**Kick-off: wafer transfer robot arm**

A firm that leases inspection and lithography tools to small chip plants needs a robot that carries single wafers, in air, between cassettes and stages. Its tools run day and night, move from site to site and are often taught by newcomers, so collisions will happen. We plan 300 robots a year.

**Motion**
- Lift: 330.2 mm at 254 mm/s.
- Rotation: 335° at 360°/s.
- Reach: the wrist travels 365.76 mm straight out from the centre line, within 0.8 s from rest to rest.
- Payload: 0.68 kg, fork and wafer together.
- Repeatability: 0.05 mm in lift and reach, 0.02° in rotation.

**Room**
- Folded, without a fork, it turns inside a 250 mm radius.
- It goes no deeper than 640 mm below the table's top face. At its lowest, the fork's seat is at most 120 mm above that face.
- Mass: 32 kg at most, for two people.

**Interfaces**
- Table: 292.1 mm opening, three 6.35 mm holes on a 313.69 mm circle. Some tools instead stand the robot on four M10 screws on a 216 mm square.
- Forks: four M3 screws, 20 × 48 mm apart, round a 30 × 36 mm vacuum port.
- Older hands: 64 mm register, four 6-32 screws on a 50.8 mm circle.
- Existing controller: 48 V motor power through a 7-pole M17 plug, signals through a 37-pin D-sub. Vacuum is 61 to 81 kPa below atmosphere.

**Behaviour**
- If power fails, the arm drops no more than 0.25 mm and the wafer stays held.
- A full-speed overrun of any axis does no damage.
- Air and particles from inside must not be driven onto the wafer, and its charge must drain to earth.
- The arm can be exchanged with the base still in its table.

We are a precision machinery maker with machining, sheet-metal and assembly shops, and regular suppliers of castings, mouldings, extrusions, gears, electronics, springs and coatings.

# The design

**1. What hangs on the arm**

Stretched out, the fork's seat is 365.76 + 70 = 436 mm from the centre line. The payload gives 0.68 × 9.81 × 0.436 = 2.9 Nm there. With an estimated 2.8 kg of arm, the shoulder carries about 8 Nm. Everything that rises comes to an estimated 13.5 kg, or 132 N. The hard cases are a blocked hand, a full-speed overrun and a power cut.

**2. Straight out, yet folded inside 250 mm**

A single slide on the column needs a rail out to 366 mm, which breaks the 250 mm circle. A telescopic slide fits, but puts open rails beside the wafer. I choose two equal links of 365.76 / 2 = 182.88 mm. Folded, the wrist lies over the shoulder and the elbow's end sweeps 182.88 + 37 = 220 mm.

**3. One motor for three joints**

Motors at elbow and wrist would add mass and wires beyond the shoulder. Belts do the job from one motor:

- The elbow belt runs round a pulley fixed to the column, 42 to 21 teeth. The elbow turns twice as far as the shoulder, in reverse.
- The wrist belt runs 29 to 58 teeth and turns the hand back, so it keeps its heading.

With the hand blocked in reach, the elbow belt pulls 9 Nm / 33.4 mm = 269 N at the torque that the controller allows. That calls for a 5 mm pitch belt, 12 mm wide, whose working rating I estimate at 336 N. The link's wall stands 1 mm behind the belt at the small pulley. The teeth are 1.9 mm high, so they cannot jump there.

Each pivot has two ball bearings on a stainless post or shaft. The elbow's pair stands 21.7 mm apart. The wrist's stands only 8 mm apart, which keeps the arm low.

**4. A 330 mm lift in 640 mm of depth**

A screw on the column's axis would have to rise inside it, where the reach motor, wires and vacuum go. Kept below the column, it adds 330 mm to about 480 mm of column and guide: 810 mm. So the lift stands beside the column. A carriage with four blocks runs on two 490 mm rails. The blocks span 151 mm, and 151 + 330.2 = 481 mm.

A 16 × 10 ball screw is driven 2:1 by a 0.4 Nm motor: 0.4 × 2 × 2π × 0.85 / 0.010 = 427 N, rated at 400 N against 132 N of weight. The motor runs at 3,050 rpm. The 0.75 Nm brake sits on the screw itself, so it can still hold the arm if the motor's belt breaks. It holds 0.75 × 2π / 0.010 = 471 N.

**5. Turning without backlash, with wires through the middle**

A planetary gear with 3 arcminutes of backlash loses 0.05°, more than the 0.02° allowed. Strain-wave gears avoid this and are hollow. Both take a 0.25 Nm motor, less 0.08 Nm of drag, at 0.9 efficiency:

| Axis | Ratio | Torque | Rated | Motor speed |
|---|---|---|---|---|
| Rotation | 50:1 | 7.6 Nm | 7.5 Nm | 3,000 rpm |
| Reach | 80:1 | 12.2 Nm | 9 Nm | 2,530 rpm |

The controller holds reach to 9 Nm, peaks included, to spare the elbow belt.

The column stands in one 80 × 120 × 16 crossed-roller bearing, which takes tilt in every direction. The reach motor hangs inside the column, 42 mm off centre, and leaves the axis free for vacuum.

**6. Collisions end in urethane**

- Lift: buffer rings stand about 2 mm beyond each end.
- Rotation: 335° leaves too little room for a plain fixed stop with soft travel. A loose ring turns with the column. Its lug meets a pin in the carriage 4.8° past each end, and the column runs on against a urethane arc.
- Reach: a 5 mm pin in the link meets an arc 8° past each end.

Stretched, rotation at full speed holds about 8.8 J. At 36 N/mm that takes 22 mm, or 23° at 55 mm radius.

**7. Vacuum out, charge back, no wires in the arm**

Only a 3.2 mm hose runs in the links. One turning O-ring at each pivot passes the vacuum on. At the port the weakest supply pulls on the fork with 1,025 mm² × 0.061 MPa = 63 N; how firmly a wafer is held depends on the fork's own openings. The valve is normally open and has a check valve, so a power cut keeps the wafer held.

A flat cable, with motor wires and hose beside it, rolls in a channel up to the carriage. From there a second bundle passes through the hollow rotation gear and twists over 324 mm. Conductive grease in the arm's bearings and a conductive coat on the blade lead charge to the earthed column.

**8. Air goes out at the foot**

The column displaces π/4 × 152.4² × 254 = 4.6 litres a second. Six slots in the foot give 2,750 mm². The gap round the column, which a loose PTFE ring narrows to 0.4 mm, gives 190 mm². Most air therefore leaves far from the wafer.

**9. A frame that opens for service**

A load-bearing drum would have to be dismantled to reach anything. Instead an extruded spine and two 14 mm posts join the bottom disc to the flange, and a 1.2 mm cover carries no load.

**Making, at 300 a year**

- **Milled and turned 6061 aluminium:** most plates, hubs and pulleys. Castings would still need their bearing seats and faces machined. Pockets get cutter-sized corners, and the pivots' bearing seats are bored from both ends against a land.
- **Links:** pocketed from 7075, with thin screwed lids.
- **Spine:** 6063 extrusion, 536 mm × 300 = 161 m a year. Seats for rails and screw blocks are milled 1 to 2 mm in, in one set-up.
- **Sheet parts:** 5052, laser-cut; most are then folded or rolled. The connector panel and the gear shims are stainless 304.
- **Shoulder shaft, vacuum stem, frame posts and pivot posts:** stainless 303, turned. The preload nuts at elbow and wrist are brass.
- **Small parts:** acetal cable sleeve and clamps, PTFE seal ring, urethane stops.
- **Bought:** motors, encoders, gears, screw, rails, bearings, belts, brake, valve, sensors and connectors.

**Assembly and service**

1. Screw the spine to the bottom disc. Add rails, ball screw, brake and lift motor.
2. Fit the carriage, rotation gear, main bearing and column base. Tighten the gear's case last, so that the bearing centres it.
3. Build the reach drive under the column's cap on the bench and lower it in.
4. Add channel, boards, panel and most wires and hoses, then skins, posts, the wires tied to the posts, and flange.
5. Build the links on the bench and mount them on the shoulder shaft. Set the blade's heading at the elbow pulley.
6. Slide the cover on from below and add the foot.

For service inside the drum the robot comes out of its table, because the cover's upper screws lie within the opening. The cover then springs open at its seam. The arm comes off from above, with the base in place: the inner link's lid is taken off, the elbow belt slackened, and four screws under the shoulder cover undone.

**Check against the brief**

- **Lift 330.2 mm, rotation 335°, reach 365.76 mm:** met. The stops and limit switches lie beyond these ranges.
- **254 mm/s and 360°/s:** met on motor speed and torque; to be confirmed under load.
- **Reach in 0.8 s:** to be tested. An estimated 2.4 J at 190°/s means 0.44 kg m²; the 9 Nm that the elbow belt allows then gives 0.64 s.
- **Payload 0.68 kg:** met for strength with the mass over the fork's seat: the shoulder's 8 Nm puts 8 / 0.0215 = 372 N on each bearing, rated at about 2,600 N static. A fork that carries it 150 mm further out puts 0.68 × 9.81 × 0.22 = 1.5 Nm on the wrist, or about 185 N on each of its bearings, and the droop is to be measured.
- **Repeatability:** to be tested. One encoder count is 0.00125 mm in lift, 0.0018° in rotation and at most 0.007 mm in reach. Belt stretch comes on top.
- **Folded radius:** met, 220 mm.
- **Depth and seat height:** met, 574 mm and 106 mm.
- **Mass:** not shown yet. 27.2 kg is specified, but my own estimate is 28.9 kg, under a tenth below the 32 kg, so the first robot must be weighed.
- **Table opening:** met only with the foot off. The body is 273 mm over its screw heads, but the foot is 331 mm over its corners and goes on from below. The flange has the three 6.35 mm holes on 313.69 mm.
- **Standing on its foot:** the M10 pattern is met. A closed plate underneath would block the air slots. Every robot therefore comes with four loose spacers of turned 6061, 20 mm across, 10 mm high and bored 11 mm. They go under the foot at its four screws where the plate has no opening: 2 × (77 + 67) × 10 = 2,880 mm² is then open round the slots, the robot stands 10 mm higher, and its M10 screws must be 10 mm longer.
- **Forks:** met, four M3 threads 20 × 48 mm apart round a 30 × 36 mm port.
- **Controller:** met for 48 V and both plugs; its pin assignment must be asked of the buyer.
- **Vacuum:** met, the switch reads 0 to 101 kPa below atmosphere.
- **Older hands:** met for register and screws, but missed for a hand that has no room for the vacuum post. The vacuum post stands 4.5 mm above the wrist disc, so the hand also needs an 8.5 mm bore there. A hand without one needs an adapter disc that seals on the post, leads its vacuum to the hand and repeats the register, with longer hand screws through it into the wrist disc. Where these hands take in their vacuum, and the disc's thickness, which raises the hand, have to be worked out.
- **Drop of 0.25 mm:** to be tested. I estimate 0.07 to 0.19 mm from rest, depending on how fast the brake closes. On the way down at 254 mm/s, 1 ms already uses up the 0.25 mm; the buyer has yet to say whether the limit covers a moving arm.
- **Wafer held without power:** met by the valve's rest position, while the vacuum holds. If the supply fails too, only the check valve keeps it; for how long is to be tested.
- **Overrun without damage:** to be tested, because the urethane's stiffness is calculated. The elbow belt is the weak spot: the 28 Nm that the reach drive could give for 0.3 s would pull 28 / 0.0334 = 838 N, 2.5 times the belt's working rating. The controller therefore limits reach to 9 Nm, which pulls 269 N, a fifth under that estimated rating, and still gives 0.64 s. No robot runs before this limit is set. Rotation stays open: with the stretched hand blocked sideways, its 20 Nm peak pulls 20 / 0.0334 = 599 N through the same belt, 1.8 times the rating. A lower limit for rotation or a stronger belt must be worked out before release, with both drives pushing. What the arm's momentum adds to the pull is to be tested, and the belt must be inspected after a crash.
- **Particles and charge:** to be tested.
- **Arm exchange in the table:** met.
- **Running day and night:** not shown. The lives of belts, gears, turning O-rings and the twisting bundle have to be worked out.
- **Moves between sites:** open. Only the lift has a brake, so a bracket that holds the arm in transit must be added.

The model that follows doesn't have the four loose foot spacers, which are turned to the sizes above, the adapter disc or the transit bracket. The missing disc holds up only robots for older hands without a bore. The bracket must be designed before a robot is moved between sites.

design.py (build123d, millimetres) builds the pieces and their assembly, and ends with product, the parts list, where each made piece names the folder of its shop programs. Its other words: bodies: what moves as one, the first standing still; joins: how the copies of a body hold; joints: a tree, each at 0 in the pose drawn; couples: gears, screws, belts and cables; order: each copy with the way it comes from, and how far; show: about six seconds of the product at work; yearly: how many are made in a year; spec: the ratings, loads, sizes and flows of such a product; drives: what moves each axis; tools: tool points with their payload; unit: two parts of one bought reducer or screw; harnesses: wires and cables with their ends, holds and runs, cut to length; tolerances: datums, sizes and fits that matter, by piece. Part 1 of 4:

FILE: design.py
"""Three-axis atmospheric wafer transfer robot: Z lift, theta column and a belted two-link arm."""
import math
from collections import defaultdict
from functools import cache

from build123d import *


LINK = 182.88
STROKE, RAISED = 330.2, 358.5  # RAISED: flange underside to arm underside
THETA_TRAVEL = 335
HEADING, SPLAY = -26.5, 46.5  # the blade's direction, and each link's angle to it
FIT, WIDE_FIT = 0.04, 0.15  # come off the pilots, and off those of the column
PIN_FIT = 0.02  # a hole is reamed this much under an m6 pin that it grips, or over one that slips in
GRIP = 0.01  # a seat is bored this much under the outer ring that is pressed into it
ROLLER_GRIP = 0.015  # likewise in an idler roller, where the outer rings turn under the belt's load: an N6 seat for a 688
NIP = 0.3  # a clamp stands this far off its housing, so that it bears on the bearing's ring
FLOAT = 0.4  # room round a gear or ball nut, which finds its own centre before its screws are tightened
SHIM_T = 0.5  # on a gear's output, picked from 0.2 to 0.8 to suit the measured stack
PRELOAD = 0.12  # each pivot's sleeve is faced shorter than its housing's land by the bearings' measured end play and 0.03

# Body
FOOT_W, FOOT_T, FOOT_CORNER, FOOT_HOLES = 272, 12, 41, 216
DRUM_D, COVER_T = 267, 1.2
DISC_D, DISC_T = 264.5, 14
FLANGE_D, FLANGE_T, FLANGE_Z = 330.2, 12, 574
RIM_T = 12  # the ring under the flange
SEAL_T, SEAL_ROOM = 3, 3.3  # the column's seal ring, and the recess that it floats in
DISC_TOP, RIM_Z = FOOT_T + DISC_T, FLANGE_Z - RIM_T
FRAME_H = RIM_Z - DISC_TOP
MOUNT_CIRCLE, MOUNT_D, MOUNT_ANGLE = 313.69, 6.35, -6  # fits a 292.1 mm table opening
COVER_Z, COVER_H = FOOT_T + 0.5, FLANGE_Z - FOOT_T - 1
RIM_ANGLES, RIM_ROWS, COVER_HOLE = range(10, 360, 20), (19, 567), 4
SEAM_ANGLE, SEAM_GAP, SEAM_W = 42, 4, 20  # behind the drum
SEAM_ROWS = [84 + 83 * k for k in range(6)]
TIE_ROWS = (148, 461)  # two screws tie the cover to the cable channel
WINDOW_ANGLE, WINDOW_W, WINDOW_H, WINDOW_Z, WINDOW_R = 5.5, 84, 136, 116, 8
POST_D, POST_R, POST_ANGLES = 14, 120, (166, 303)

# Z drive
RAIL_X, RAIL_Y, RAIL_Z, RAIL_L, RAIL_W = 45, 108, 72, 490, 15
RAIL_EDGE, BLOCK_EDGE = 2, 1  # the seats of rails and bearing blocks are milled this deep into the extrusion
RAIL_HOLES = [35 + 60 * k for k in range(8)]
WEB_Y, WEB_T, CHANNEL_HALF, BLOCK_HALF = 122, 4, 27, 25
SCREW_Y, SCREW_Z, LEAD = 101, 53, 10
BLOCK_H, FIXED_Z, FLOATING_Z = 18, 85, 531  # the screw's bearing blocks
BLOCK_DOWEL_D, BLOCK_DOWEL_L = 5, 10
MOTOR_R, Z_MOTOR_ANGLE, THETA_MOTOR_ANGLE = 103.5, 189, 232
THETA_MOTOR_TURN = 25  # about its own axis, so that its cables pass behind the connector panel
MOTOR_D, Z_MOTOR_L, ARM_MOTOR_L, PLATE_T = 52, 120, 88, 6
Z_POST_L, R_POST_L = 55, 76
PULLEY_WINDOW, BRAKE_WINDOW = 50, 34  # how far the spine's web is cut back at its ends

# Belts and pulleys
BELT_PITCH, ELBOW_PITCH = 3, 5  # 3GT, and 5GT from shoulder to elbow
CORD, BELT_BACK = {3: 0.38, 5: 0.57}, {3: 0.88, 5: 1.3}  # the pitch line above a pulley's tips, and the belt's back above that
GROOVE_DEEP, GROOVE_R, TIP_R, FLANK = 0.385, 0.285, 0.085, 16  # the GT groove in pitches, and the flare of its flanks
DRIVE_TEETH, PINION_TEETH, BIG_TEETH, SMALL_TEETH = 36, 18, 58, 29
SHOULDER_TEETH, HUB_TEETH, ELBOW_FACE, ELBOW_BELT_Z = 42, 21, 12.4, 7.1  # the elbow belt's pulleys, and where their teeth begin
WRIST_FACE = 7
PULLEY_HUB, PULLEY_L, PULLEY_OFF = 7.2, 17, 8.8  # PULLEY_OFF: from the motor's face
PULLEYS = {"Z motor pulley": (PINION_TEETH, 8, 21, 1, 10), "Screw pulley": (DRIVE_TEETH, 10, 37, 0, 38),  # teeth, bore, hub, outer flange, grams
           "Motor pulley": (DRIVE_TEETH, 8, 37, 1, 42), "Gear pulley": (DRIVE_TEETH, 25, 37, 0, 20)}
BELT_MID = (PULLEY_HUB + PULLEY_L) / 2

# Carriage, heights from the top of the main bearing in its deck
DECK_Z, DECK_T, DECK_R, DECK_HALF, BACK_T = 191, 34, 74, 64, 10
GUIDE_ROWS, GUSSET_X, GUSSET_T = (-71, 23), 45, 8
NUT_Z, NUT_BRACKET_H = -20, 32
STOP_ANGLE, STOP_R, STOP_DEEP, THETA_PIN_D, THETA_PIN_L = 300, 67, 17, 8, 32  # the fixed stop pin in the deck
GEAR_PILOT, GEAR_CIRCLE, OUTPUT_CIRCLE, OUTPUT_UP = 62, 71, 40, 10  # size 17 strain-wave gear

# Column
COLUMN_D, SKIN_T = 152.4, 2
TUBE_D, TUBE_BORE, TUBE_SEAT, TUBE_L = COLUMN_D - 2 * SKIN_T, 140, 141, 398
TUBE_UP = 22  # above the deck
COLUMN_TURN = HEADING + 45  # the inner link at half travel
SKIN_ANGLES, SKIN_ROWS, SKIN_GAP = (6, 174), (45, 200, 355), 0.2
SKIN_FROM = 38  # above the theta encoder, and below the seal ring at the top of the stroke
R_MOTOR_Y, HANGER_L, NECK_D, BASE_RIM = 42, 110, 90, 6

# End stops and their switches. Each buffer is an arc of urethane in a groove, and is squeezed along its length.
# Theta at 360 deg/s holds 4 J folded and 8.8 J stretched: at 36 N/mm it stops in 16 or 23 degrees, with 22 Nm at most through the gear.
# R at 190 deg/s holds 2.4 J: at 59 N/mm it stops in 12 degrees, with 530 N on the pin and 22 Nm through the gear.
BUFFER_T = 8
THETA_GROOVE_R, THETA_GROOVE_W, THETA_BUFFER_W, THETA_BUFFER_ARC = 55, 11.5, 8, 75
STOP_RING_D, STOP_RING_T, STOP_RING_PLAY, STOP_LUG_W, TOOTH_ARC = 124, 5, 0.2, 10, 10  # the lug meets the fixed pin 4.8 degrees past each end
CIRCLIP_D, CIRCLIP_T, CIRCLIP_GROOVE = 86.5, 3, 3.15  # DIN 471, 90 x 3
STOP_RING_Z = -BASE_RIM - STOP_RING_PLAY - STOP_RING_T
NOTCH_W, NOTCH_R, THETA_SENSE_R = 13, 66, 76  # the notch's edge passes a theta switch 2 degrees past each end
R_TRAVEL, R_TRIP, R_RUN_OUT = 90, 3.5, 8  # a switch trips, and the pin meets a buffer, so many degrees past each end
R_STOP_R, R_GROOVE_W, R_BUFFER_W, R_BUFFER_ARC = 42, 7, 5.5, 40
R_PIN_D, R_PIN_L, R_PIN_OUT = 5, 20, 8.5
R_BUFFER_FROM = R_TRAVEL / 2 + R_RUN_OUT + math.degrees(math.asin(R_PIN_D / 2 / R_STOP_R))
R_RIM_D, R_RIM_T, R_RELIEF_R, R_SENSE_Z, R_SENSE_ANGLES = 59, 5, 24, -26.2, (270 - R_TRAVEL / 2, 270 + R_TRAVEL / 2)  # folded (home), and stretched
SENSOR_L, THETA_SENSOR_IN, R_SENSOR_IN = 20, PLATE_T, 8.5  # a switch's barrel, and how far it is screwed in to stand 2 mm off its rim

# Arm, heights from the underside of the inner link
ARM_Z = 617
CAP_Z, CAP_T = -17, 16
SHOULDER_R, ELBOW_R, INNER_H = 46, 37, 31
FORE_R, WRIST_R, OUTER_H, OUTER_Z = 36, 35, 25, 32
LID_T, ROOF_Z, FLOOR_T = 2.5, 26, 4
LID_FROM, LID_TO = 40, LINK - 26
INNER_LID_T = 2.3  # thinner than its rebate is deep, so that it slides in over the elbow post's flange
INNER_LID_Z = LID_T - INNER_LID_T
R_GEAR_Z, SHOULDER_PULLEY_Z, LINK_HUB_Z = -39, -11, 17.5
R_PLATE_Z = CAP_Z - R_POST_L - PLATE_T
TENSION_X, TENSION_SCREW = 42, 7.5  # the belt tensioner's screw, from the elbow and from its seat
TENSION_BACK, TENSION_NOSE, TENSION_HALF, TENSION_LUG, TENSION_T = 12.5, 15, 24.5, 18.5, 4
TONGUE_W, TONGUE_H, SLACKEN, TAKE_UP = 10, 1.5, 6, 3  # the tensioner's guide, and its travel each way
IDLER_D, WRIST_IDLER_D, IDLER_FLANGE, IDLER_Z = 28, 20, 2, 5  # IDLER_Z: the bearings above the tensioner's seat
IDLER_X, INNER_IDLER_Y, OUTER_IDLER_Y = LINK - TENSION_X - TENSION_LUG, 9.2, 6.6
ELBOW_BELT_W, ELBOW_BELT_MID, WRIST_BELT_W, WRIST_BELT_MID = 12, ELBOW_BELT_Z + ELBOW_FACE / 2, 6, 45.5
BELT_ROOM, SHOULDER_COVER_D = 37.2, 87
ELBOW_BORE = 38  # stands 1 mm behind the elbow belt, whose teeth are 1.9 high and so cannot jump
ELBOW_PORT, WRIST_PORT, WRIST_PORT_Z = 165, 198, 2.8  # each fitting points along its hose's way between the belt's strands
HOSE_POST_D, HOSE_GRIP, CLIP_T, CLIP_HOLE = 8, 3, 0.8, 7.5
SHOULDER_BEARINGS = (0, 21.5)  # the undersides of two 6805 in the shoulder pulley
ELBOW_BEARINGS, WRIST_BEARINGS = (7.3, 29), (43, 51)  # the undersides of two 6802
ELBOW_PULLEY_Z, ELBOW_PULLEY_WEB, WRIST_PULLEY_Z, ELBOW_PORT_Z = 37.2, 4.5, 41.9, 4.2
ELBOW_THREADS, WRIST_THREAD = [(8, 0.75, 46, 41.3), (12, 0.75, 37.2, 33.7)], (12, 0.75, 23.2, 19.7)  # size, pitch, top and foot
BRIDGE_Z = 17.3  # above the outer link's underside
WRIST_DISC_D, WRIST_DISC_Z, WRIST_CIRCLE, UNC6 = 64, 57.5, 50.8, 3.505  # four 6-32 UNC threads
HAND_Z, HAND_H, HAND_HALF, HAND_BACK, HAND_FRONT = 58.5, 24.5, 36, -68, 48
LEDGE_X, LEDGE_Z = 34, 16.5
WRIST_SCREW_L, WRIST_SCREW_SUNK = 22.2, 2.8  # the tips end 0.5 inside the wrist disc
WRIST_SEAL_D, WRIST_SEAL_Z = 8.5, 28.8  # the bore that the wrist's O-ring 6 x 1.5 turns in, and the ring's height on its post
BLADE_TIP, BLADE_W, BLADE_T = 88, 66, 3
PORT_X, PAD_X, PAD_L, PAD_W, PAD_DEEP = 41, 70, 30, 36, 0.5  # the pad holds with 60 N at -61 kPa
STRIP_L, STRIP_T, GLUE = PAD_X - PORT_X, 0.5, 0.1
LIFT = round(ARM_Z - (FLANGE_Z + RAISED - STROKE), 1)  # above the lowest position

# Panel, channel and boards
PANEL_T, PANEL_Y = 1.5, 106.5
DSUB_AT, POWER_AT, AUX_AT, INLET_AT = (0, 140), (-21, 54), (22, 44), (26, 76)
JACK_PITCH = 63.5  # D-sub shell size C
RIB_T, RIB_H, RIB_FOOT, RIB_ROWS = 10, 130, 24, (18, 123)  # the rib behind the panel
SHEET_T, CHANNEL_X, BRACKET_Y = 2, 124.25, -26
RIBBON_X, BOARD_X, HOSE_X, HOSE_D, CLAMP_Z, CLAMP_DOWN, CLAMP_T = 94, 96, 116.2, 3.2, 300, -64, 8
RIBBON_HALF, RIBBON_T, BUNDLE_D = 13.2, 0.8, 5.2  # the room under a clamp, less than the flat cable and the motor bundle
Z_SENSE_X, Z_SENSE_ROWS, Z_FLAG_DOWN = 99, (138, 484.5), -36  # the upper switch meets the flag 1 mm past the stroke
UNION_D, UNION_L, UNION_OFF = 8, 24, 7  # the hose union on the carriage, and its axis beside its screw
VANE_OFF = 12  # the flag's vane beside its screws
JUNCTION_SIZE, CARRIAGE_BOARD_SIZE, BOARD_T, MOUNT_H = (70, 92), (40, 70), 1.6, 3.4

PITCH = {2: 0.4, 2.5: 0.45, 3: 0.5, UNC6: 0.794, 4: 0.7, 5: 0.8, 6: 1, 8: 1.25}
CLEAR = {2: 2.4, 2.5: 2.9, 3: 3.4, UNC6: 3.8, 4: 4.5, 5: 5.5, 6: 6.6}
HEAD = {2.5: 4.5, 3: 5.5, UNC6: 5.7, 4: 7, 5: 8.5, 6: 10}
FROM_BASE, FROM_TOP = (Align.CENTER, Align.CENTER, Align.MIN), (Align.CENTER, Align.CENTER, Align.MAX)
CENTRE, FLIP = [(0, 0)], Rot(180, 0, 0)
PAINT = "#d2d2c8 paint"


# ---------------------------------------------------------------- patterns and frames
def polar(r, angle, about=(0, 0)):
    return about[0] + r * math.cos(math.radians(angle)), about[1] + r * math.sin(math.radians(angle))


def bolt_circle(d, count, start=0, about=(0, 0)):
    return [polar(d / 2, start + 360 * k / count, about) for k in range(count)]


def left_right(*spots):
    return [(side * x, y) for x, y in spots for side in (-1, 1)]


def near_far(*spots):
    return [(x, side * y) for x, y in spots for side in (-1, 1)]


def up(z, spots=CENTRE):
    """Places on a face that looks up. A place's +Z points out of the metal."""
    return [Pos(x, y, z) for x, y in spots]


def down(z, spots=CENTRE):
    return [Pos(x, y, z) * FLIP for x, y in spots]


def front(y, spots):
    return [Pos(x, y, z) * Rot(90, 0, 0) for x, z in spots]


def back(y, spots):
    return [Pos(x, y, z) * Rot(-90, 0, 0) for x, z in spots]


def radial(r, rows, angles=(0,)):
    return [Rot(0, 0, a) * Pos(r, 0, z) * Rot(0, 90, 0) for z in rows for a in angles]


Z_MOTOR_XY = polar(MOTOR_R, Z_MOTOR_ANGLE)
JUNCTION_XY, VALVE_XY, SWITCH_XY = (81, -12), (-28, -71), (42, 58)
EARTH_XY, BOND_XY, DECK_BOND_XY, COLUMN_BOND_XY = (42, -78), (80, 62), (63, 18), (36, -8)  # earth screws on bare lands
WORLD = Pos(0, 0, 0)
SCREW_AXIS = Pos(0, SCREW_Y, 0)
Z_PLATE = Pos(*Z_MOTOR_XY, DISC_TOP + Z_POST_L)
Z_MOTOR = Z_PLATE * Pos(0, 0, PLATE_T) * Rot(0, 0, Z_MOTOR_ANGLE + 90) * FLIP
CARRIAGE = Pos(0, 0, DECK_Z)
THETA_SIDE = CARRIAGE * Rot(0, 0, THETA_MOTOR_ANGLE)
THETA_MOTOR = THETA_SIDE * Pos(MOTOR_R, 0, -45) * Rot(0, 0, THETA_MOTOR_TURN - 90) * FLIP
STOP_SIDE = CARRIAGE * Rot(0, 0, STOP_ANGLE)
SENSOR_PLATE = Rot(0, 0, STOP_ANGLE + 90) * front(-THETA_SENSE_R, CENTRE)[0]  # on the carriage
LUG_SIDE = Rot(0, 0, STOP_ANGLE + 180 - COLUMN_TURN)  # on the column base
TUBE = Pos(0, 0, DECK_Z + TUBE_UP) * Rot(0, 0, COLUMN_TURN)
COLUMN = Pos(0, 0, ARM_Z) * Rot(0, 0, COLUMN_TURN)
R_PLATE = COLUMN * Pos(0, 0, R_PLATE_Z)
R_MOTOR = R_PLATE * Pos(0, R_MOTOR_Y, 0) * Rot(0, 0, 180)
INNER = Pos(0, 0, ARM_Z) * Rot(0, 0, HEADING + SPLAY)
ELBOW = INNER * Pos(LINK, 0, 0)
FORE = ELBOW * Rot(0, 0, -2 * SPLAY)
OUTER = FORE * Pos(0, 0, OUTER_Z)
WRIST = FORE * Pos(LINK, 0, 0) * Rot(0, 0, SPLAY)
HAND = WRIST * Pos(0, 0, HAND_Z)
PANEL = Rot(0, 0, WINDOW_ANGLE) * Pos(0, -PANEL_Y, DISC_TOP) * Rot(90, 0, 0)
CHANNEL = Location(Plane((CHANNEL_X, 0, DISC_TOP), x_dir=(0, -1, 0), z_dir=(-1, 0, 0)))
BRACKET = CARRIAGE * Pos(0, BRACKET_Y, 0) * Rot(90, 0, 0)
JUNCTION = Pos(*JUNCTION_XY, DISC_TOP + 8)
CARRIAGE_BOARD = BRACKET * Pos(BOARD_X, 7, -6) * Rot(0, 180, 0)

# Screw patterns, each shared by the two pieces that it joins
POSTS = [polar(POST_R, a) for a in POST_ANGLES]
SPINE_ENDS = left_right((35, 115), (94.5, 85))
FOOT_SCREWS = bolt_circle(224, 6)
BRAKE_SCREWS = bolt_circle(40, 2)
Z_POSTS = [polar(33, a) for a in (0, 95, 270)]
R_POSTS = [polar(60, a) for a in (8, 172, 270)]
MOTOR_SCREWS = bolt_circle(40, 4, 45)
ENCODER_SCREWS = near_far((0, 9.5))
BLOCK_SCREWS, BLOCK_DOWELS = left_right((18, 4.5), (18, BLOCK_H - 4.5)), left_right((10, BLOCK_H / 2))
CAP_SCREWS = left_right((19, -12), (19, 4))
NUT_SCREWS = [polar(19, a) for a in (30, 150, 210, 330)]
GUIDE_SCREWS = [(x + dx, z + dz) for x in (-RAIL_X, RAIL_X) for z in GUIDE_ROWS for dx, dz in left_right((13, -13), (13, 13))]
NUT_BRACKET_SCREWS = left_right((20, -48), (20, -39))
DECK_SCREWS = left_right((56, -11), (56, -26))
GUSSET_ROWS, GUSSET_TOE = (-50, -70), 43
GEAR_SCREWS, OUTPUT_SCREWS = bolt_circle(GEAR_CIRCLE, 6, 30), bolt_circle(OUTPUT_CIRCLE, 6)
RING_SCREWS, SPINDLE_SCREWS = bolt_circle(134, 8, 22.5), bolt_circle(68, 6, 30)
THETA_BRACKET_SCREWS = near_far((57, 24))
TAB_SCREWS = [(60, -16), (60, -6)]
SENSOR_SCREWS, FLAG_SCREWS = left_right((9.5, 0)), near_far((0, 8))
THETA_SENSORS, SENSOR_PLATE_SCREWS = left_right((7, TUBE_UP - BASE_RIM / 2)), left_right((11, -12))
TUBE_ANGLES = [22.5 + 45 * k for k in range(8)]
SEAL_SCREWS = bolt_circle(178, 6, MOUNT_ANGLE + 30)  # their tips show in the flange's top
SHOULDER_PULLEY_SCREWS = [polar(24.5, a) for a in (0, 60, 120, 180)]
SHAFT_SCREWS, SHAFT_DOWELS, ROOF_SCREWS = bolt_circle(18, 4, 45), near_far((0, 8.5)), bolt_circle(41, 6, 30)
SHOULDER_COVER_SCREWS = near_far((0, 40))
ELBOW_POST_SCREWS = [polar(29, a) for a in (0, 60, 120, 240, 300)]
ELBOW_HUB_SCREWS, WRIST_POST_SCREWS = bolt_circle(44, 6, 30), bolt_circle(22, 3)
WRIST_DISC_SCREWS, HAND_SCREWS = bolt_circle(35, 4), bolt_circle(WRIST_CIRCLE, 4, 45)
INNER_LID_SCREWS = near_far((84, 38), (117, 36.4), (150, 34.8))
OUTER_LID_SCREWS = near_far((-22, 22.8), (67, 31.5), (156, 31.5))
TENSIONER_SCREWS, BRIDGE_SCREWS = left_right((TENSION_HALF - 4, (SLACKEN - TAKE_UP) / 2)), [(-21, 0), (-27.5, 0)]
HANGER_SCREWS = [(0, -22), (0, -32)]
BLADE_SCREWS, FORK_SCREWS = near_far((PORT_X, 12), (PORT_X, 26)), near_far((PAD_X - 10, 24), (PAD_X + 10, 24))
PANEL_SCREWS, CHANNEL_SCREWS = left_right((28, -9)), left_right((12, 12))
CLAMP_SCREWS, RIB_SCREWS = left_right((16.5, 0)), [(0, -6), (0, -17)]
VALVE_SCREWS = near_far((0, 10))
JACK_SCREWS, AUX_SCREWS = left_right((JACK_PITCH / 2, 0)), left_right((12.3, -12.3), (12.3, 12.3))
JUNCTION_SCREWS = left_right((31, -42), (31, 42))
CARRIAGE_BOARD_SCREWS = left_right((16, -15), (16, 31))


def shifted(spots, by):
    return [(x + by[0], y + by[1]) for x, y in spots]


def plan(frame, places):
    """Where places of a frame lie, seen from above."""
    return [tuple((frame * at).position)[:2] for at in places]


INNER_TENSIONER = Pos(IDLER_X, -INNER_IDLER_Y, ROOF_Z - 2) * FLIP
OUTER_TENSIONER = Pos(IDLER_X, OUTER_IDLER_Y, FLOOR_T)

# Where the arm's hoses are held, below their belts' planes; a hose runs along each place's X
HOSE_POSTS = [Pos(79, 13, LID_T) * Rot(0, 0, 8), Pos(*polar(42, ELBOW_PORT, (LINK, 0)), LID_T) * Rot(0, 0, ELBOW_PORT)]
HOSE_CLIPS = [Pos(58, -7, FLOOR_T) * Rot(0, 0, -11), Pos(90, -13, FLOOR_T) * Rot(0, 0, -10), Pos(*polar(40, WRIST_PORT, (LINK, 0)), FLOOR_T) * Rot(0, 0, WRIST_PORT)]
CLIP_SCREWS = [at * Pos(0, CLIP_HOLE, 0) for at in HOSE_CLIPS]


# ---------------------------------------------------------------- features
def rod(d, z0, z1, spots=CENTRE, mode=Mode.ADD):
    with Locations(*up(z0, spots)):
        Cylinder(d / 2, z1 - z0, align=FROM_BASE, mode=mode)


def bore(d, z0, z1, spots=CENTRE):
    rod(d, z0, z1, spots, Mode.SUBTRACT)


def brick(x0, x1, y0, y1, z0, z1, mode=Mode.ADD):
    with Locations((x0, y0, z0)):
        Box(x1 - x0, y1 - y0, z1 - z0, align=Align.MIN, mode=mode)


def flat(x, z0, z1, angle=0):
    """A flat on a round piece, at this angle from its +X side."""
    with Locations(Rot(0, 0, angle)):
        brick(x, x + 20, -20, 20, z0, z1, Mode.SUBTRACT)


def slab(sketch, z0, z1, mode=Mode.ADD, plane=Plane.XY):
    extrude(plane.offset(z0) * sketch, z1 - z0, dir=plane.z_dir, mode=mode)


def pocket(sketch, z0, z1, plane=Plane.XY):
    slab(sketch, z0, z1, Mode.SUBTRACT, plane)


def outline(*corners):
    """A sketch through corners (x, y) or (x, y, radius)."""
    with BuildSketch(mode=Mode.PRIVATE) as s:
        with BuildLine():
            Polyline(*[c[:2] for c in corners], close=True)
        make_face()
        for x, y, r in (c for c in corners if len(c) == 3):
            fillet(s.vertices().sort_by_distance((x, y, 0))[0], r)
    return s.sketch


def mirrored(*corners):
    """The right half's corners, then the left half's."""
    return [*corners, *[(-c[0], *c[1:]) for c in reversed(corners)]]


def oblong(x0, x1, y0, y1, r):
    return outline((x0, y0, r), (x1, y0, r), (x1, y1, r), (x0, y1, r))


def tangents(wheels):
    """The straight spans of a band that runs anticlockwise round wheels (x, y, r); a negative r presses from outside."""
    spans = []
    for (x0, y0, r0), (x1, y1, r1) in zip(wheels, wheels[1:] + wheels[:1]):
        side = math.degrees(math.atan2(y1 - y0, x1 - x0) - math.acos((r0 - r1) / math.hypot(x1 - x0, y1 - y0)))
        spans.append((polar(r0, side, (x0, y0)), polar(r1, side, (x1, y1))))
    return spans


def wrapped(*wheels):
    """The sketch that such a band encloses."""
    spans = tangents(wheels)
    with BuildSketch(mode=Mode.PRIVATE) as s:
        with BuildLine():
            for (a, b), (c, _) in zip(spans, spans[1:] + spans[:1]):
                TangentArc(b, c, tangent=Line(a, b) % 1)
        make_face()
    return s.sketch


def slots(length, width, spots, angle, z0, z1):
    with BuildSketch(mode=Mode.PRIVATE) as s:
        with Locations(*spots):
            SlotCenterToCenter(length, width, rotation=angle)
    pocket(s.sketch, z0, z1)


def arc_slot(r, width, half):
    """The sketch of a curved slot whose ends have their centres half degrees to each side of +X."""
    with BuildSketch(mode=Mode.PRIVATE) as s:
        with BuildLine(mode=Mode.PRIVATE):
            path = CenterArc((0, 0), r, -half, 2 * half)
        SlotArc(path, width)
    return s.sketch


def turned(*steps, arc=360, start=0):
    """A revolve about Z through (diameter, z) or (diameter, z, chamfer)."""
    corners, points = [Vector(s[0] / 2, s[1]) for s in steps], []
    for k, (step, c) in enumerate(zip(steps, corners)):
        beside = corners[k - 1], corners[(k + 1) % len(steps)]
        points += [c + (b - c).normalized() * step[2] for b in beside] if len(step) == 3 else [c]
    revolve(Rot(0, 0, start) * (Plane.XZ * outline(*[(p.X, p.Y) for p in points])), Axis.Z, arc)


def drilled(d, depth, places, point=False):
    with Locations(*places):
        Cylinder(d / 2, depth, align=FROM_TOP, mode=Mode.SUBTRACT)
    if point:
        with Locations(*[at * Pos(0, 0, -depth) for at in places]):
            Cone(0, d / 2, d / 2 / math.tan(math.radians(70)), align=FROM_TOP, mode=Mode.SUBTRACT)


def countersink(d, places):
    with Locations(*places):
        Cone(0.25, d / 2, d / 2 - 0.25, align=FROM_TOP, mode=Mode.SUBTRACT)


def seat(d, depth, places, lead=0.5):
    """A flat-bottomed bore with a lead-in chamfer."""
    drilled(d, depth, places)
    with Locations(*places):
        Cone(d / 2, d / 2 + lead, lead, align=FROM_TOP, mode=Mode.SUBTRACT)


def core(m):
    return round((m - PITCH[m]) * 20) / 20


def tapped(m, depth, places):
    """A blind thread, drilled 1.5 pitches deeper."""
    drilled(m, depth, places)
    drilled(core(m), depth + 1.5 * PITCH[m] + 0.05, places, point=True)


def tapped_through(m, depth, places):
    drilled(m, depth, places)


def clearance(m, depth, places, sunk=0):
    """A screw's clearance hole, counterbored if sunk."""
    drilled(CLEAR[m], depth, places)
    if sunk:
        drilled(round(HEAD[m] + 1, 1), sunk, places)


def flush(m, depth, places):
    """A countersunk screw's clearance hole."""
    drilled(CLEAR[m], depth, places)
    countersink(2.24 * m, places)


def pitch_r(teeth, pitch=BELT_PITCH):
    return teeth * pitch / 2 / math.pi


def tip_d(teeth, pitch=BELT_PITCH):
    return round(2 * (pitch_r(teeth, pitch) - CORD[pitch]), 2)


def groove(teeth, pitch=BELT_PITCH):
    """One GT groove on +X: a round root, flared flanks and rounded tips."""
    r, half, lean = tip_d(teeth, pitch) / 2, 0.44 * pitch, math.radians(FLANK)
    land, apex = math.sqrt(r ** 2 - (0.38 * pitch) ** 2) + 0.01, r - pitch * (GROOVE_DEEP - GROOVE_R + GROOVE_R / math.sin(lean))
    mouth = (land - apex) * math.tan(lean)
    return outline((r + 1, half), (land, half), (land, mouth, TIP_R * pitch), (apex, 0, GROOVE_R * pitch), (land, -mouth, TIP_R * pitch), (land, -half), (r + 1, -half))


def grooves(teeth, z0, z1, pitch=BELT_PITCH, start=0):
    one = groove(teeth, pitch)
    with BuildSketch(mode=Mode.PRIVATE) as s:
        with PolarLocations(0, teeth, start):
            add(one)
    pocket(s.sketch, z0, z1)


def in_mesh(teeth, angle, pitch):
    """A pulley has a groove at this angle; the direction of one on the pulley of half its size, a link along +X, with the belt straight on +Y."""
    big, small = pitch_r(teeth, pitch), pitch_r(teeth / 2, pitch)
    leaves = math.acos((big - small) / LINK)
    return math.degrees(leaves + (LINK * math.sin(leaves) - big * (leaves - math.radians(angle))) / small)


HUB_PHASE = round((in_mesh(SHOULDER_TEETH, COLUMN_TURN - HEADING - SPLAY, ELBOW_PITCH) + 2 * SPLAY) % (360 / HUB_TEETH), 1)
ELBOW_PULLEY_TURN = in_mesh(BIG_TEETH, SPLAY + 180, BELT_PITCH) + 180


def lip(t, a, b, high, way=1):
    """A flange on the edge a to b of a sheet that lies to its left, bent up (1) or down (-1) at a radius of t; high is measured outside."""
    along = (Vector(b) - Vector(a)).normalized()
    out, z = along.cross(Vector(0, 0, 1)), lambda h: t / 2 + way * (h - t / 2)
    with BuildSketch(mode=Mode.PRIVATE) as s:
        with BuildLine():
            TangentArc((0, z(0)), (2 * t, z(2 * t)), tangent=(1, 0))
            Polyline((2 * t, z(2 * t)), (2 * t, z(high)), (t, z(high)), (t, z(2 * t)))
            TangentArc((0, z(t)), (t, z(2 * t)), tangent=(1, 0))
            Line((0, z(t)), (0, z(0)))
        make_face()
    extrude(Plane((*a, 0), x_dir=out, z_dir=-along) * s.sketch, math.dist(a, b), dir=along)


# ---------------------------------------------------------------- body
def make_foot_plate():
    half, side = FOOT_W / 2, FOOT_W / 2 - FOOT_CORNER
    with BuildPart() as p:
        slab(outline(*mirrored((side, -half, 4), (half, -side, 4), (half, side, 4), (side, half, 4))), 0, FOOT_T)
        bore(204, 4, FOOT_T)
        slots(60, 7, left_right((7, 0), (21, 0), (35, 0)), 90, 0, 4)  # the air that the column displaces leaves here, far from the wafer
        bore(11, 0, FOOT_T, left_right((FOOT_HOLES / 2, -FOOT_HOLES / 2), (FOOT_HOLES / 2, FOOT_HOLES / 2)))
        clearance(6, FOOT_T, down(0, FOOT_SCREWS), sunk=6.5)
    return p.part


def make_bottom_disc():
    with BuildPart() as p:
        turned((90, 0), (DISC_D, 0, 0.5), (DISC_D, DISC_T), (90, DISC_T))
        clearance(5, DISC_T, down(0, SPINE_ENDS), sunk=5.5)
        clearance(6, DISC_T, down(0, POSTS), sunk=6.5)
        clearance(4, DISC_T, down(0, shifted(Z_POSTS, Z_MOTOR_XY)), sunk=6)
        clearance(5, DISC_T, down(0, plan(PANEL, back(0, RIB_SCREWS))), sunk=7)
        bore(10, 0, DISC_T, plan(THETA_SIDE, up(0, THETA_BRACKET_SCREWS)))  # a straight driver reaches the carriage through these
        bore(8.5, 0, DISC_T, TAB_SCREWS + [DECK_BOND_XY])
        tapped_through(6, DISC_T, up(DISC_T, FOOT_SCREWS))
        tapped_through(4, DISC_T, up(DISC_T, plan(PANEL, back(0, PANEL_SCREWS)) + plan(CHANNEL, back(0, CHANNEL_SCREWS)) + [EARTH_XY, BOND_XY]))
        tapped(3, 9, up(DISC_T, shifted(JUNCTION_SCREWS, JUNCTION_XY) + shifted(VALVE_SCREWS, VALVE_XY) + shifted(VALVE_SCREWS, SWITCH_XY)))
        tapped(3, 6, radial(DISC_D / 2, [RIM_ROWS[0] - FOOT_T], RIM_ANGLES))
    return p.part


def make_top_flange():
    top = RIM_T + FLANGE_T
    with BuildPart() as p:
        turned((156, top, 0.5), (156, RIM_T + SEAL_ROOM), (168, RIM_T + SEAL_ROOM), (168, RIM_T), (216, RIM_T), (216, 0), (DISC_D, 0, 0.5),
               (DISC_D, RIM_T), (FLANGE_D, RIM_T, 0.5), (FLANGE_D, top, 0.5))
        # the rails' ends stand free of the rim; guide blocks and theta encoder rise into it as the buffer gives
        pocket(oblong(-66, 66, 76, RAIL_Y + 1, 5.5), 0, RIM_T)
        pocket(Rot(0, 0, THETA_MOTOR_ANGLE) * oblong(90, 121, -19, 33, 5.5), 0, RIM_T)
        mounts = up(top, bolt_circle(MOUNT_CIRCLE, 3, MOUNT_ANGLE))
        drilled(MOUNT_D, FLANGE_T, mounts)
        drilled(11, 4, mounts)
        for side in (-4, 4):  # levelling threads
            tapped_through(5, FLANGE_T, up(top, bolt_circle(MOUNT_CIRCLE, 3, MOUNT_ANGLE + side)))
        clearance(6, top, up(top, POSTS), sunk=6)
        clearance(5, top, up(top, SPINE_ENDS), sunk=5)
        tapped_through(3, FLANGE_T, up(top, SEAL_SCREWS))
        tapped(3, 6, radial(DISC_D / 2, [RIM_ROWS[1] - RIM_Z], RIM_ANGLES))
    return p.part


def spine_section():
    """The corners of the spine as it is extruded."""
    seam, face = polar(DISC_D / 2 - 0.2, SEAM_ANGLE), RAIL_Y - RAIL_EDGE
    return mirrored((CHANNEL_HALF, WEB_Y - BLOCK_EDGE), (CHANNEL_HALF, face), (67, face), (95, 77), polar(-6, SEAM_ANGLE + 90, seam),
                    polar(6, SEAM_ANGLE + 90, seam), (87, 92), (67, 112), (52, 118.5), (24, WEB_Y + WEB_T))


def make_spine():  # each rail is pushed against a milled edge, and the screw's blocks are dowelled to a milled seat
    edge, half = RAIL_X + RAIL_W / 2, BLOCK_HALF + FLOAT / 2
    with BuildPart() as p:
        slab(outline(*spine_section()), 0, FRAME_H)
        brick(-edge, edge, RAIL_Y - RAIL_EDGE, RAIL_Y, 0, FRAME_H, Mode.SUBTRACT)
        brick(-half, half, WEB_Y - BLOCK_EDGE, WEB_Y, 0, FRAME_H, Mode.SUBTRACT)
        for low, high in ((-10, PULLEY_WINDOW), (FRAME_H - BRAKE_WINDOW, FRAME_H + 10)):
            pocket(oblong(-15, 15, low, high, 6), -WEB_Y - WEB_T, -WEB_Y, Plane.XZ)
        tapped(4, 9, front(RAIL_Y, left_right(*[(RAIL_X, RAIL_Z - DISC_TOP + z) for z in RAIL_HOLES])))
        for z in (FIXED_Z, FLOATING_Z - BLOCK_H):
            clearance(4, WEB_T, front(WEB_Y, shifted(BLOCK_SCREWS, (0, z - DISC_TOP))))
            drilled(BLOCK_DOWEL_D + PIN_FIT, WEB_T, front(WEB_Y, shifted(BLOCK_DOWELS, (0, z - DISC_TOP))))
        tapped(5, 13, down(0, SPINE_ENDS) + up(FRAME_H, SPINE_ENDS))
        tapped(3, 6.5, radial(DISC_D / 2 - 0.2, [z - DISC_TOP for z in SEAM_ROWS], [SEAM_ANGLE]))
    return p.part


def post(d, length, m):
    with BuildPart() as p:
        turned((0, 0), (d, 0, 0.5), (d, length, 0.5), (0, length))
        tapped(m, 2 * m + 3, down(0) + up(length))
    return p.part


@cache
def make_frame_post():
    return post(POST_D, FRAME_H, 6)


@cache
def make_z_motor_post():
    return post(10, Z_POST_L, 4)


@cache
def make_r_motor_post():  # screws onto a steel stud in the column cap, by two spanner flats
    with BuildPart() as p:
        turned((0, 0), (10, 0, 0.5), (10, R_POST_L, 0.5), (0, R_POST_L))
        tapped(4, 11, down(0) + up(R_POST_L))
        flat(4, 0, 8)
        brick(-6, -4, -5, 5, 0, 8, Mode.SUBTRACT)
    return p.part


def make_drum_cover():
    inside, gap = DRUM_D - 2 * COVER_T, math.degrees(2 * SEAM_GAP / DRUM_D)
    with BuildPart() as p:
        turned((inside, 0), (DRUM_D, 0), (DRUM_D, COVER_H), (inside, COVER_H), arc=360 - gap, start=SEAM_ANGLE + gap / 2)
        low = WINDOW_Z - WINDOW_H / 2 - COVER_Z
        pocket(oblong(-WINDOW_W / 2, WINDOW_W / 2, low, low + WINDOW_H, WINDOW_R), 0, DRUM_D, Plane.XZ.rotated((0, 0, WINDOW_ANGLE)))
        drilled(COVER_HOLE, 3, radial(DRUM_D / 2, [z - COVER_Z for z in RIM_ROWS], RIM_ANGLES) + radial(DRUM_D / 2, [z - COVER_Z for z in TIE_ROWS]))
    return p.part


def make_seam_strip():
    outside, arc = DRUM_D + 2 * COVER_T, math.degrees(2 * SEAM_W / DRUM_D)
    with BuildPart() as p:
        turned((DRUM_D, 0), (outside, 0), (outside, COVER_H), (DRUM_D, COVER_H), arc=arc, start=-arc / 2)
        clearance(3, 3, radial(outside / 2, [z - COVER_Z for z in SEAM_ROWS]))
    return p.part


def make_seal_ring():  # a gap seal: it lies free on its retainer, and the column centres it
    with BuildPart() as p:
        rod(166, 0, SEAL_T)
        bore(COLUMN_D + 0.8, 0, SEAL_T)
    return p.part


def make_seal_retainer():
    with BuildPart() as p:
        rod(188, 0, COVER_T)
        bore(157, 0, COVER_T)
        clearance(3, COVER_T, down(0, SEAL_SCREWS))
    return p.part


def make_connector_panel():
    t, half, top = PANEL_T, WINDOW_W / 2, 159
    with BuildPart() as p:
        brick(-half, half, 2 * t, top, 0, t)
        lip(t, (half, 6), (half, top - 3), 17)
        lip(t, (-half, top - 3), (-half, 6), 17)
        lip(t, (half - 3, top), (3 - half, top), 19)
        lip(t, (3 - half, 2 * t), (-RIB_T, 2 * t), 17, -1)
        lip(t, (RIB_T, 2 * t), (half - 3, 2 * t), 17, -1)
        clearance(3, t, up(t, [(0, z) for z in RIB_ROWS]))
        pocket(Pos(DSUB_AT) * oblong(-28.4, 28.4, -5, 5, 2), 0, t)
        bore(3.2, 0, t, shifted(JACK_SCREWS, DSUB_AT))
        bore(16.2, 0, t, [POWER_AT])
        bore(21.6, 0, t, [AUX_AT])
        clearance(3, t, up(t, shifted(AUX_SCREWS, AUX_AT)))
        bore(6.2, 0, t, [INLET_AT])
        clearance(4, t, back(t, PANEL_SCREWS))
    return p.part


def make_panel_rib():  # takes the push and pull of the plugs; the panel lies on x = 0 and the disc on y = 0
    with BuildPart() as p:
        slab(outline((0, 0), (RIB_FOOT, 0), (RIB_FOOT, 18), (10, RIB_H, 2), (0, RIB_H)), -RIB_T / 2, RIB_T / 2)
        tapped(5, 10.5, front(0, [(-z, 0) for _, z in RIB_SCREWS]))
        tapped(3, 7.5, [Pos(0, y, 0) * Rot(0, -90, 0) for y in RIB_ROWS])
    return p.part


CHANNEL_CLAMP = Pos(-40, CLAMP_Z - DISC_TOP, CHANNEL_X - RIBBON_X) * Rot(0, 90, 0)
Z_SENSORS = [Pos(40, z - DISC_TOP, CHANNEL_X - Z_SENSE_X) * Rot(0, -90, 0) for z in Z_SENSE_ROWS]
CHANNEL_NUTS = [CHANNEL_CLAMP * at for at in down(-SHEET_T, CLAMP_SCREWS)] + [s * at for s in Z_SENSORS for at in down(-SHEET_T, SENSOR_SCREWS)]
CHANNEL_STANDOFFS = down(SHEET_T, [(0, z - DISC_TOP) for z in TIE_ROWS])
BRACKET_CLAMP, Z_FLAG = Pos(RIBBON_X, CLAMP_DOWN, 0) * FLIP, Pos(Z_SENSE_X + VANE_OFF, Z_FLAG_DOWN, SHEET_T)
UNION = Pos(26, -92, 0) * FLIP
BRACKET_NUTS = [place * at for place, spots in ((BRACKET_CLAMP, CLAMP_SCREWS), (Z_FLAG, FLAG_SCREWS), (UNION, CENTRE)) for at in down(-SHEET_T, spots)]
BRACKET_STANDOFFS = down(SHEET_T, shifted(CARRIAGE_BOARD_SCREWS, (BOARD_X, 7)))


def make_cable_channel():
    t, top = SHEET_T, 476
    with BuildPart() as p:
        brick(-38, 38, 2 * t, top, 0, t)
        lip(t, (38, 40), (38, top), 40)
        lip(t, (-38, 290), (-38, 40), 52)
        lip(t, (-20, 2 * t), (20, 2 * t), 20)
        drilled(4.2, t, CHANNEL_NUTS + [at * FLIP for at in CHANNEL_STANDOFFS])
        clearance(4, t, back(t, CHANNEL_SCREWS))
    return p.part


def make_cable_bracket():
    t, tab = SHEET_T, -DECK_T - 2 * SHEET_T
    with BuildPart() as p:
        slab(outline((-4, -100), (62, -100, 4), (84, -72, 4), (120, -72, 2), (120, 44, 2), (74, 44, 2), (74, tab), (46, tab), (46, -84, 4), (-4, -84)), 0, t)
        lip(t, (70, tab), (46, tab), 40, -1)  # ends clear of the deck's earth lug
        lip(t, (-4, -84), (-4, -100), 34, -1)
        drilled(4.2, t, BRACKET_NUTS + [at * FLIP for at in BRACKET_STANDOFFS])
        clearance(4, t, back(-DECK_T, [(x, BRACKET_Y - y) for x, y in TAB_SCREWS]))
    return p.part


def make_cable_hanger():
    t = SHEET_T
    with BuildPart() as p:
        slab(outline((-7, -38, 2), (7, -38, 2), (7, -12), (-7, -12)), 0, t)
        lip(t, (7, -12), (-7, -12), HANGER_L, -1)
        clearance(3, t, down(0, HANGER_SCREWS))
    return p.part


@cache
def make_loop_clamp():  # squeezes the flat cable, and the bundle of motor wires and hose
    hose = HOSE_X - RIBBON_X
    with BuildPart() as p:
        slab(oblong(-20, hose + 4, -5, 5, 0.5), 0, CLAMP_T)
        brick(-RIBBON_HALF, RIBBON_HALF, -5, 5, 0, RIBBON_T, Mode.SUBTRACT)
        brick(hose - BUNDLE_D / 2, hose + BUNDLE_D / 2, -5, 5, 0, BUNDLE_D, Mode.SUBTRACT)
        clearance(3, CLAMP_T, up(CLAMP_T, CLAMP_SCREWS))
    return p.part


def make_home_flag():  # its vane passes through the slots of both Z switches
    t = COVER_T
    root = 1.5 * t - VANE_OFF
    with BuildPart() as p:
        slab(outline((root, -13), (5, -13, 2), (5, 13, 2), (root, 13)), 0, t)
        lip(t, (root, 13), (root, -13), 8)
        clearance(3, t, down(0, FLAG_SCREWS))
    return p.part


def board(size, holes):
    with BuildPart() as p:
        brick(-size[0] / 2, size[0] / 2, -size[1] / 2, size[1] / 2, 0, BOARD_T)
        bore(3.2, 0, BOARD_T, holes)
    return p.part


def make_junction_board():
    return board(JUNCTION_SIZE, JUNCTION_SCREWS)


def make_carriage_board():
    return board(CARRIAGE_BOARD_SIZE, CARRIAGE_BOARD_SCREWS)


# ---------------------------------------------------------------- Z drive and carriage
@cache
def make_bearing_block():  # two dowels take the screw's thrust; four screws keep the face shut up to 32 Nm, against 19 Nm at peak thrust
    with BuildPart() as p:
        slab(outline(*mirrored((BLOCK_HALF, -19, 2), (BLOCK_HALF, WEB_Y - SCREW_Y, 0.3))), 0, BLOCK_H)
        seat(28, 16 - NIP, up(BLOCK_H))
        bore(24, 0, BLOCK_H)
        tapped(3, 7, up(BLOCK_H, CAP_SCREWS))
        tapped(3, 6, down(0, BRAKE_SCREWS))
        tapped(4, 9.5, back(WEB_Y - SCREW_Y, BLOCK_SCREWS))
        drilled(BLOCK_DOWEL_D - PIN_FIT, BLOCK_DOWEL_L - WEB_T, back(WEB_Y - SCREW_Y, BLOCK_DOWELS), point=True)
    return p.part


@cache
def make_bearing_cap():
    with BuildPart() as p:
        slab(oblong(-BLOCK_HALF, BLOCK_HALF, -19, 19, 2), 0, 4)
        bore(20, 0, 4)
        flush(3, 4, up(4, CAP_SCREWS))
    return p.part


def make_z_motor_plate():
    a, b, c = Z_POSTS
    with BuildPart() as p:
        slab(wrapped((*a, 6), (*b, 6), (0, 0, MOTOR_D / 2), (*c, 6)), 0, PLATE_T)
        slots(2, 22.4, CENTRE, 50, 0, PLATE_T)  # the motor slides for belt tension
        slots(2, CLEAR[3], bolt_circle(40, 4, Z_MOTOR_ANGLE + 45), 50, 0, PLATE_T)
        clearance(4, PLATE_T, up(PLATE_T, Z_POSTS))
    return p.part


def make_nut_bracket():
    face = DECK_R + BACK_T - SCREW_Y
    with BuildPart() as p:
        slab(oblong(-25, 25, face, 19, 2), -NUT_BRACKET_H, 0)
        seat(28 + FLOAT, NUT_BRACKET_H, up(0))
        tapped(5, 11.5, up(0, NUT_SCREWS))
        tapped(4, 8, front(face, shifted(NUT_BRACKET_SCREWS, (0, -NUT_Z))))
    return p.part


def make_back_plate():  # its +Z face looks at the column; the notches clear the bearing caps with the buffers squeezed 5 mm
    with BuildPart() as p:
        slab(outline(*mirrored((26.5, -58, 7), (26.5, -92, 2), (DECK_HALF, -92, 2), (DECK_HALF, 44, 2), (26.5, 44, 2), (26.5, -8, 7))), 0, BACK_T)
        clearance(4, BACK_T, up(BACK_T, GUIDE_SCREWS + NUT_BRACKET_SCREWS), sunk=4.4)
        clearance(5, BACK_T, down(0, DECK_SCREWS))
        flush(4, BACK_T, down(0, left_right(*[(GUSSET_X, z) for z in GUSSET_ROWS])))
    return p.part


@cache
def make_gusset():  # the deck lies on y = 0 and the back plate on x = 0
    with BuildPart() as p:
        slab(outline((0, 0), (-38, 0), (-38, -8, 1), (-22, -8, 4.5), (-9, -52, 2), (0, -52)), 0, GUSSET_T)
        clearance(4, 8, back(0, [(GUSSET_TOE - DECK_R, GUSSET_T / 2)]))
        tapped(4, 7.5, [Pos(0, z + DECK_T, GUSSET_T / 2) * Rot(0, 90, 0) for z in GUSSET_ROWS])
    return p.part

def make_carriage_deck():
    pad = [(*at, 3) for at in plan(SENSOR_PLATE, up(-3, left_right((15, 0))))]
    with BuildPart() as p:
        slab(wrapped((0, 0, DECK_R), *pad, (0, 0, DECK_R), (DECK_HALF - 3, DECK_R - 3, 3), (3 - DECK_HALF, DECK_R - 3, 3)), -DECK_T, -NIP)
        seat(120, 16 - NIP, up(-NIP))
        bore(110, -26, 0)
        seat(GEAR_PILOT + FLOAT, 8, down(-DECK_T))
        drilled(THETA_PIN_D - PIN_FIT, STOP_DEEP + 0.5, up(0, [polar(STOP_R, STOP_ANGLE)]), point=True)
        tapped(3, 7, [SENSOR_PLATE * at for at in up(0, SENSOR_PLATE_SCREWS)])
        tapped_through(3, 8, down(-DECK_T, GEAR_SCREWS))
        tapped(4, 8.5, [Rot(0, 0, STOP_ANGLE) * at for at in up(0, RING_SCREWS)])
        tapped(5, 10, [Rot(0, 0, THETA_MOTOR_ANGLE) * at for at in down(-DECK_T, THETA_BRACKET_SCREWS)])
        tapped(4, 9.5, down(-DECK_T, left_right((GUSSET_X, GUSSET_TOE)) + TAB_SCREWS + [DECK_BOND_XY]))
        tapped(5, 11.5, back(DECK_R, DECK_SCREWS))
    return p.part


def make_theta_motor_bracket():
    with BuildPart() as p:
        slab(wrapped((48, 27, 4), (48, -27, 4), (66, -27, 4), (MOTOR_R, 0, 26), (66, 27, 4)), 0, 17)
        brick(68, 140, -40, 40, PLATE_T, 17, Mode.SUBTRACT)
        seat(22, PLATE_T, up(PLATE_T, [(MOTOR_R, 0)]))
        clearance(3, PLATE_T, [Pos(MOTOR_R, 0) * Rot(0, 0, THETA_MOTOR_TURN) * at for at in down(0, MOTOR_SCREWS)])
        slots(2, CLEAR[5], THETA_BRACKET_SCREWS, 0, 0, 17)
    return p.part


def make_outer_clamp_ring():
    with BuildPart() as p:
        turned((110, 0), (146, 0), (146, 5), (110, 5))
        flush(4, 5, up(5, RING_SCREWS))
        bore(THETA_PIN_D + 0.5, 0, 5, [(STOP_R, 0)])
    return p.part


def make_inner_clamp_disc():  # joins the gear's output to the column base
    with BuildPart() as p:
        turned((17, -3), (20 - FIT, -3, 0.3), (20 - FIT, SHIM_T), (90, SHIM_T, 0.5), (90, 8, 0.5), (54 - FIT, 8), (54 - FIT, 11, 0.5), (17, 11, 0.5))
        clearance(3, 11, up(11, OUTPUT_SCREWS), sunk=5)
        tapped_through(4, 8, up(8, SPINDLE_SCREWS))
    return p.part


def make_cable_sleeve():  # keeps the wires off the gear's fast hollow shaft
    with BuildPart() as p:
        turned((14.5, 0, 0.5), (16.9, 0), (16.9, 51), (17.6, 53.3), (17.6, 53.8), (17.08, 53.8), (17.08, 68), (24, 68), (24, 70), (14.5, 70, 0.6))
    return p.part


@cache
def make_gear_shim():
    with BuildPart() as p:
        rod(50, 0, SHIM_T)
        bore(20.5, 0, SHIM_T)
        clearance(3, SHIM_T, down(0, OUTPUT_SCREWS))
    return p.part


def make_sensor_plate():  # two switches see the column base's rim, and go dark at its notch; the slots set them by a degree each way
    with BuildPart() as p:
        slab(outline(*mirrored((17.5, -17, 2), (17.5, -5, 2), (12.5, 24.5, 2))), 0, PLATE_T)
        tapped_through(5, PLATE_T, up(PLATE_T, THETA_SENSORS))
        slots(3, CLEAR[3], SENSOR_PLATE_SCREWS, 0, 0, PLATE_T)
    return p.part


# ---------------------------------------------------------------- column
def theta_notch():
    return LUG_SIDE * oblong(NOTCH_R, 84, -NOTCH_W / 2, NOTCH_W / 2, 4.2)


def make_column_base():  # z = 0 is the shoulder that the frame stands on
    clip = STOP_RING_Z - CIRCLIP_GROOVE
    with BuildPart() as p:
        turned((54, NIP - TUBE_UP - 16, 0.5), (80, NIP - TUBE_UP - 16, 0.5), (80, -TUBE_UP), (NECK_D, -TUBE_UP, 0.3),
               (NECK_D, clip), (CIRCLIP_D, clip), (CIRCLIP_D, STOP_RING_Z), (NECK_D, STOP_RING_Z), (NECK_D, -BASE_RIM), (TUBE_D, -BASE_RIM, 0.5), (TUBE_D, 0),
               (TUBE_SEAT - WIDE_FIT, 0), (TUBE_SEAT - WIDE_FIT, 11, 0.5), (114, 11), (114, 7), (78, 7), (78, -15), (54, -15))
        pocket(LUG_SIDE * arc_slot(THETA_GROOVE_R, THETA_GROOVE_W, TOOTH_ARC / 2 + THETA_BUFFER_ARC), -BASE_RIM, BUFFER_T - BASE_RIM)
        pocket(theta_notch(), -BASE_RIM, 0)
        clearance(4, 23, up(-15, SPINDLE_SCREWS))
        tapped(4, 8, radial(TUBE_SEAT / 2, [6], TUBE_ANGLES))
    return p.part


def make_stop_ring():
    """Turns with the column, its tooth between the two buffers. In an overrun the deck's pin holds its lug, and the column runs on against a buffer."""
    inside, outside, top = 2 * THETA_GROOVE_R - THETA_GROOVE_W + 1, 2 * THETA_GROOVE_R + THETA_GROOVE_W - 1, STOP_RING_T + BUFFER_T - 0.3
    with BuildPart() as p:
        with BuildSketch():
            Circle(STOP_RING_D / 2)
            add(oblong(0, STOP_R + THETA_PIN_D / 2, -STOP_LUG_W / 2, STOP_LUG_W / 2, 1))
            fillet(vertices().filter_by_position(Axis.X, THETA_GROOVE_R, STOP_RING_D / 2), 3.3)
        extrude(amount=STOP_RING_T)
        turned((inside, STOP_RING_T), (outside, STOP_RING_T), (outside, top), (inside, top), arc=TOOTH_ARC, start=-TOOTH_ARC / 2)
        seat(NECK_D + STOP_RING_PLAY, STOP_RING_T, up(STOP_RING_T))
    return p.part


def stop_buffer(r, room, width, arc):
    """Lies greased against the outer wall of its groove, with room to swell; its round head is bonded into the groove's end."""
    outside = 2 * r + room
    with BuildPart() as p:
        turned((outside - 2 * width, 0), (outside, 0), (outside, BUFFER_T), (outside - 2 * width, BUFFER_T), arc=arc)
        rod(room, 0, BUFFER_T, [polar(r, arc)])
    return p.part


@cache
def make_theta_stop():
    return stop_buffer(THETA_GROOVE_R, THETA_GROOVE_W, THETA_BUFFER_W, THETA_BUFFER_ARC)


@cache
def make_r_stop():
    return stop_buffer(R_STOP_R, R_GROOVE_W, R_BUFFER_W, R_BUFFER_ARC)


def make_column_frame():
    with BuildPart() as p:
        turned((TUBE_SEAT, 0, 0.5), (TUBE_D, 0), (TUBE_D, TUBE_L), (TUBE_SEAT, TUBE_L, 0.5), (TUBE_SEAT, TUBE_L - 12),
               (TUBE_BORE, TUBE_L - 12), (TUBE_BORE, 12), (TUBE_SEAT, 12))
        for angle in (45, 135):
            for low in (22, TUBE_L / 2 + 10):
                pocket(oblong(-40, 40, low, low + TUBE_L / 2 - 32, 10), -COLUMN_D, COLUMN_D, Plane.XZ.rotated((0, 0, angle)))
        ends = radial(TUBE_D / 2 + 0.5, (6, TUBE_L - 6), TUBE_ANGLES)
        clearance(4, 6, ends)
        countersink(10.4, ends)  # the heads lie 0.2 under the skin
        tapped_through(2, 6, radial(TUBE_D / 2 + 0.5, SKIN_ROWS, [a + side for a in SKIN_ANGLES for side in (0, 180)]))
    return p.part


@cache
def make_column_skin():
    with BuildPart() as p:
        turned((TUBE_D, SKIN_FROM), (COLUMN_D, SKIN_FROM), (COLUMN_D, TUBE_L - 0.3), (TUBE_D, TUBE_L - 0.3), arc=180 - 2 * SKIN_GAP, start=SKIN_GAP)
        clearance(2, 4, radial(COLUMN_D / 2 + 0.5, SKIN_ROWS, SKIN_ANGLES))
        countersink(5.5, radial(COLUMN_D / 2 + 0.5, SKIN_ROWS, SKIN_ANGLES))
    return p.part


def make_column_cap():
    with BuildPart() as p:
        turned((80, 0, 0.5), (TUBE_SEAT - WIDE_FIT, 0, 0.5), (TUBE_SEAT - WIDE_FIT, 11), (COLUMN_D, 11), (COLUMN_D, CAP_T, 2.5), (60, CAP_T, 0.5),
               (60, 6), (38, 6), (38, 2), (80, 2))
        pocket(Rot(0, 0, 180) * arc_slot(R_STOP_R, R_GROOVE_W, R_BUFFER_FROM + R_BUFFER_ARC), CAP_T - BUFFER_T, CAP_T)  # for the stop pin and its buffers
        clearance(4, 4, down(2, SHOULDER_PULLEY_SCREWS))
        tapped(3, 9, down(2, GEAR_SCREWS))
        tapped(4, 9, down(0, R_POSTS))
        tapped(4, 8, radial(TUBE_SEAT / 2, [5], TUBE_ANGLES))
    return p.part


def make_gear_spacer():
    high = CAP_Z + 2 - R_GEAR_Z
    with BuildPart() as p:
        turned((GEAR_PILOT + FLOAT, 0, 0.5), (80 - FIT, 0, 0.5), (80 - FIT, high, 0.5), (GEAR_PILOT + FLOAT, high))
        clearance(3, high, down(0, GEAR_SCREWS))
        tapped_through(5, 10, radial(40, [R_SENSE_Z - R_GEAR_Z], R_SENSE_ANGLES))
    return p.part
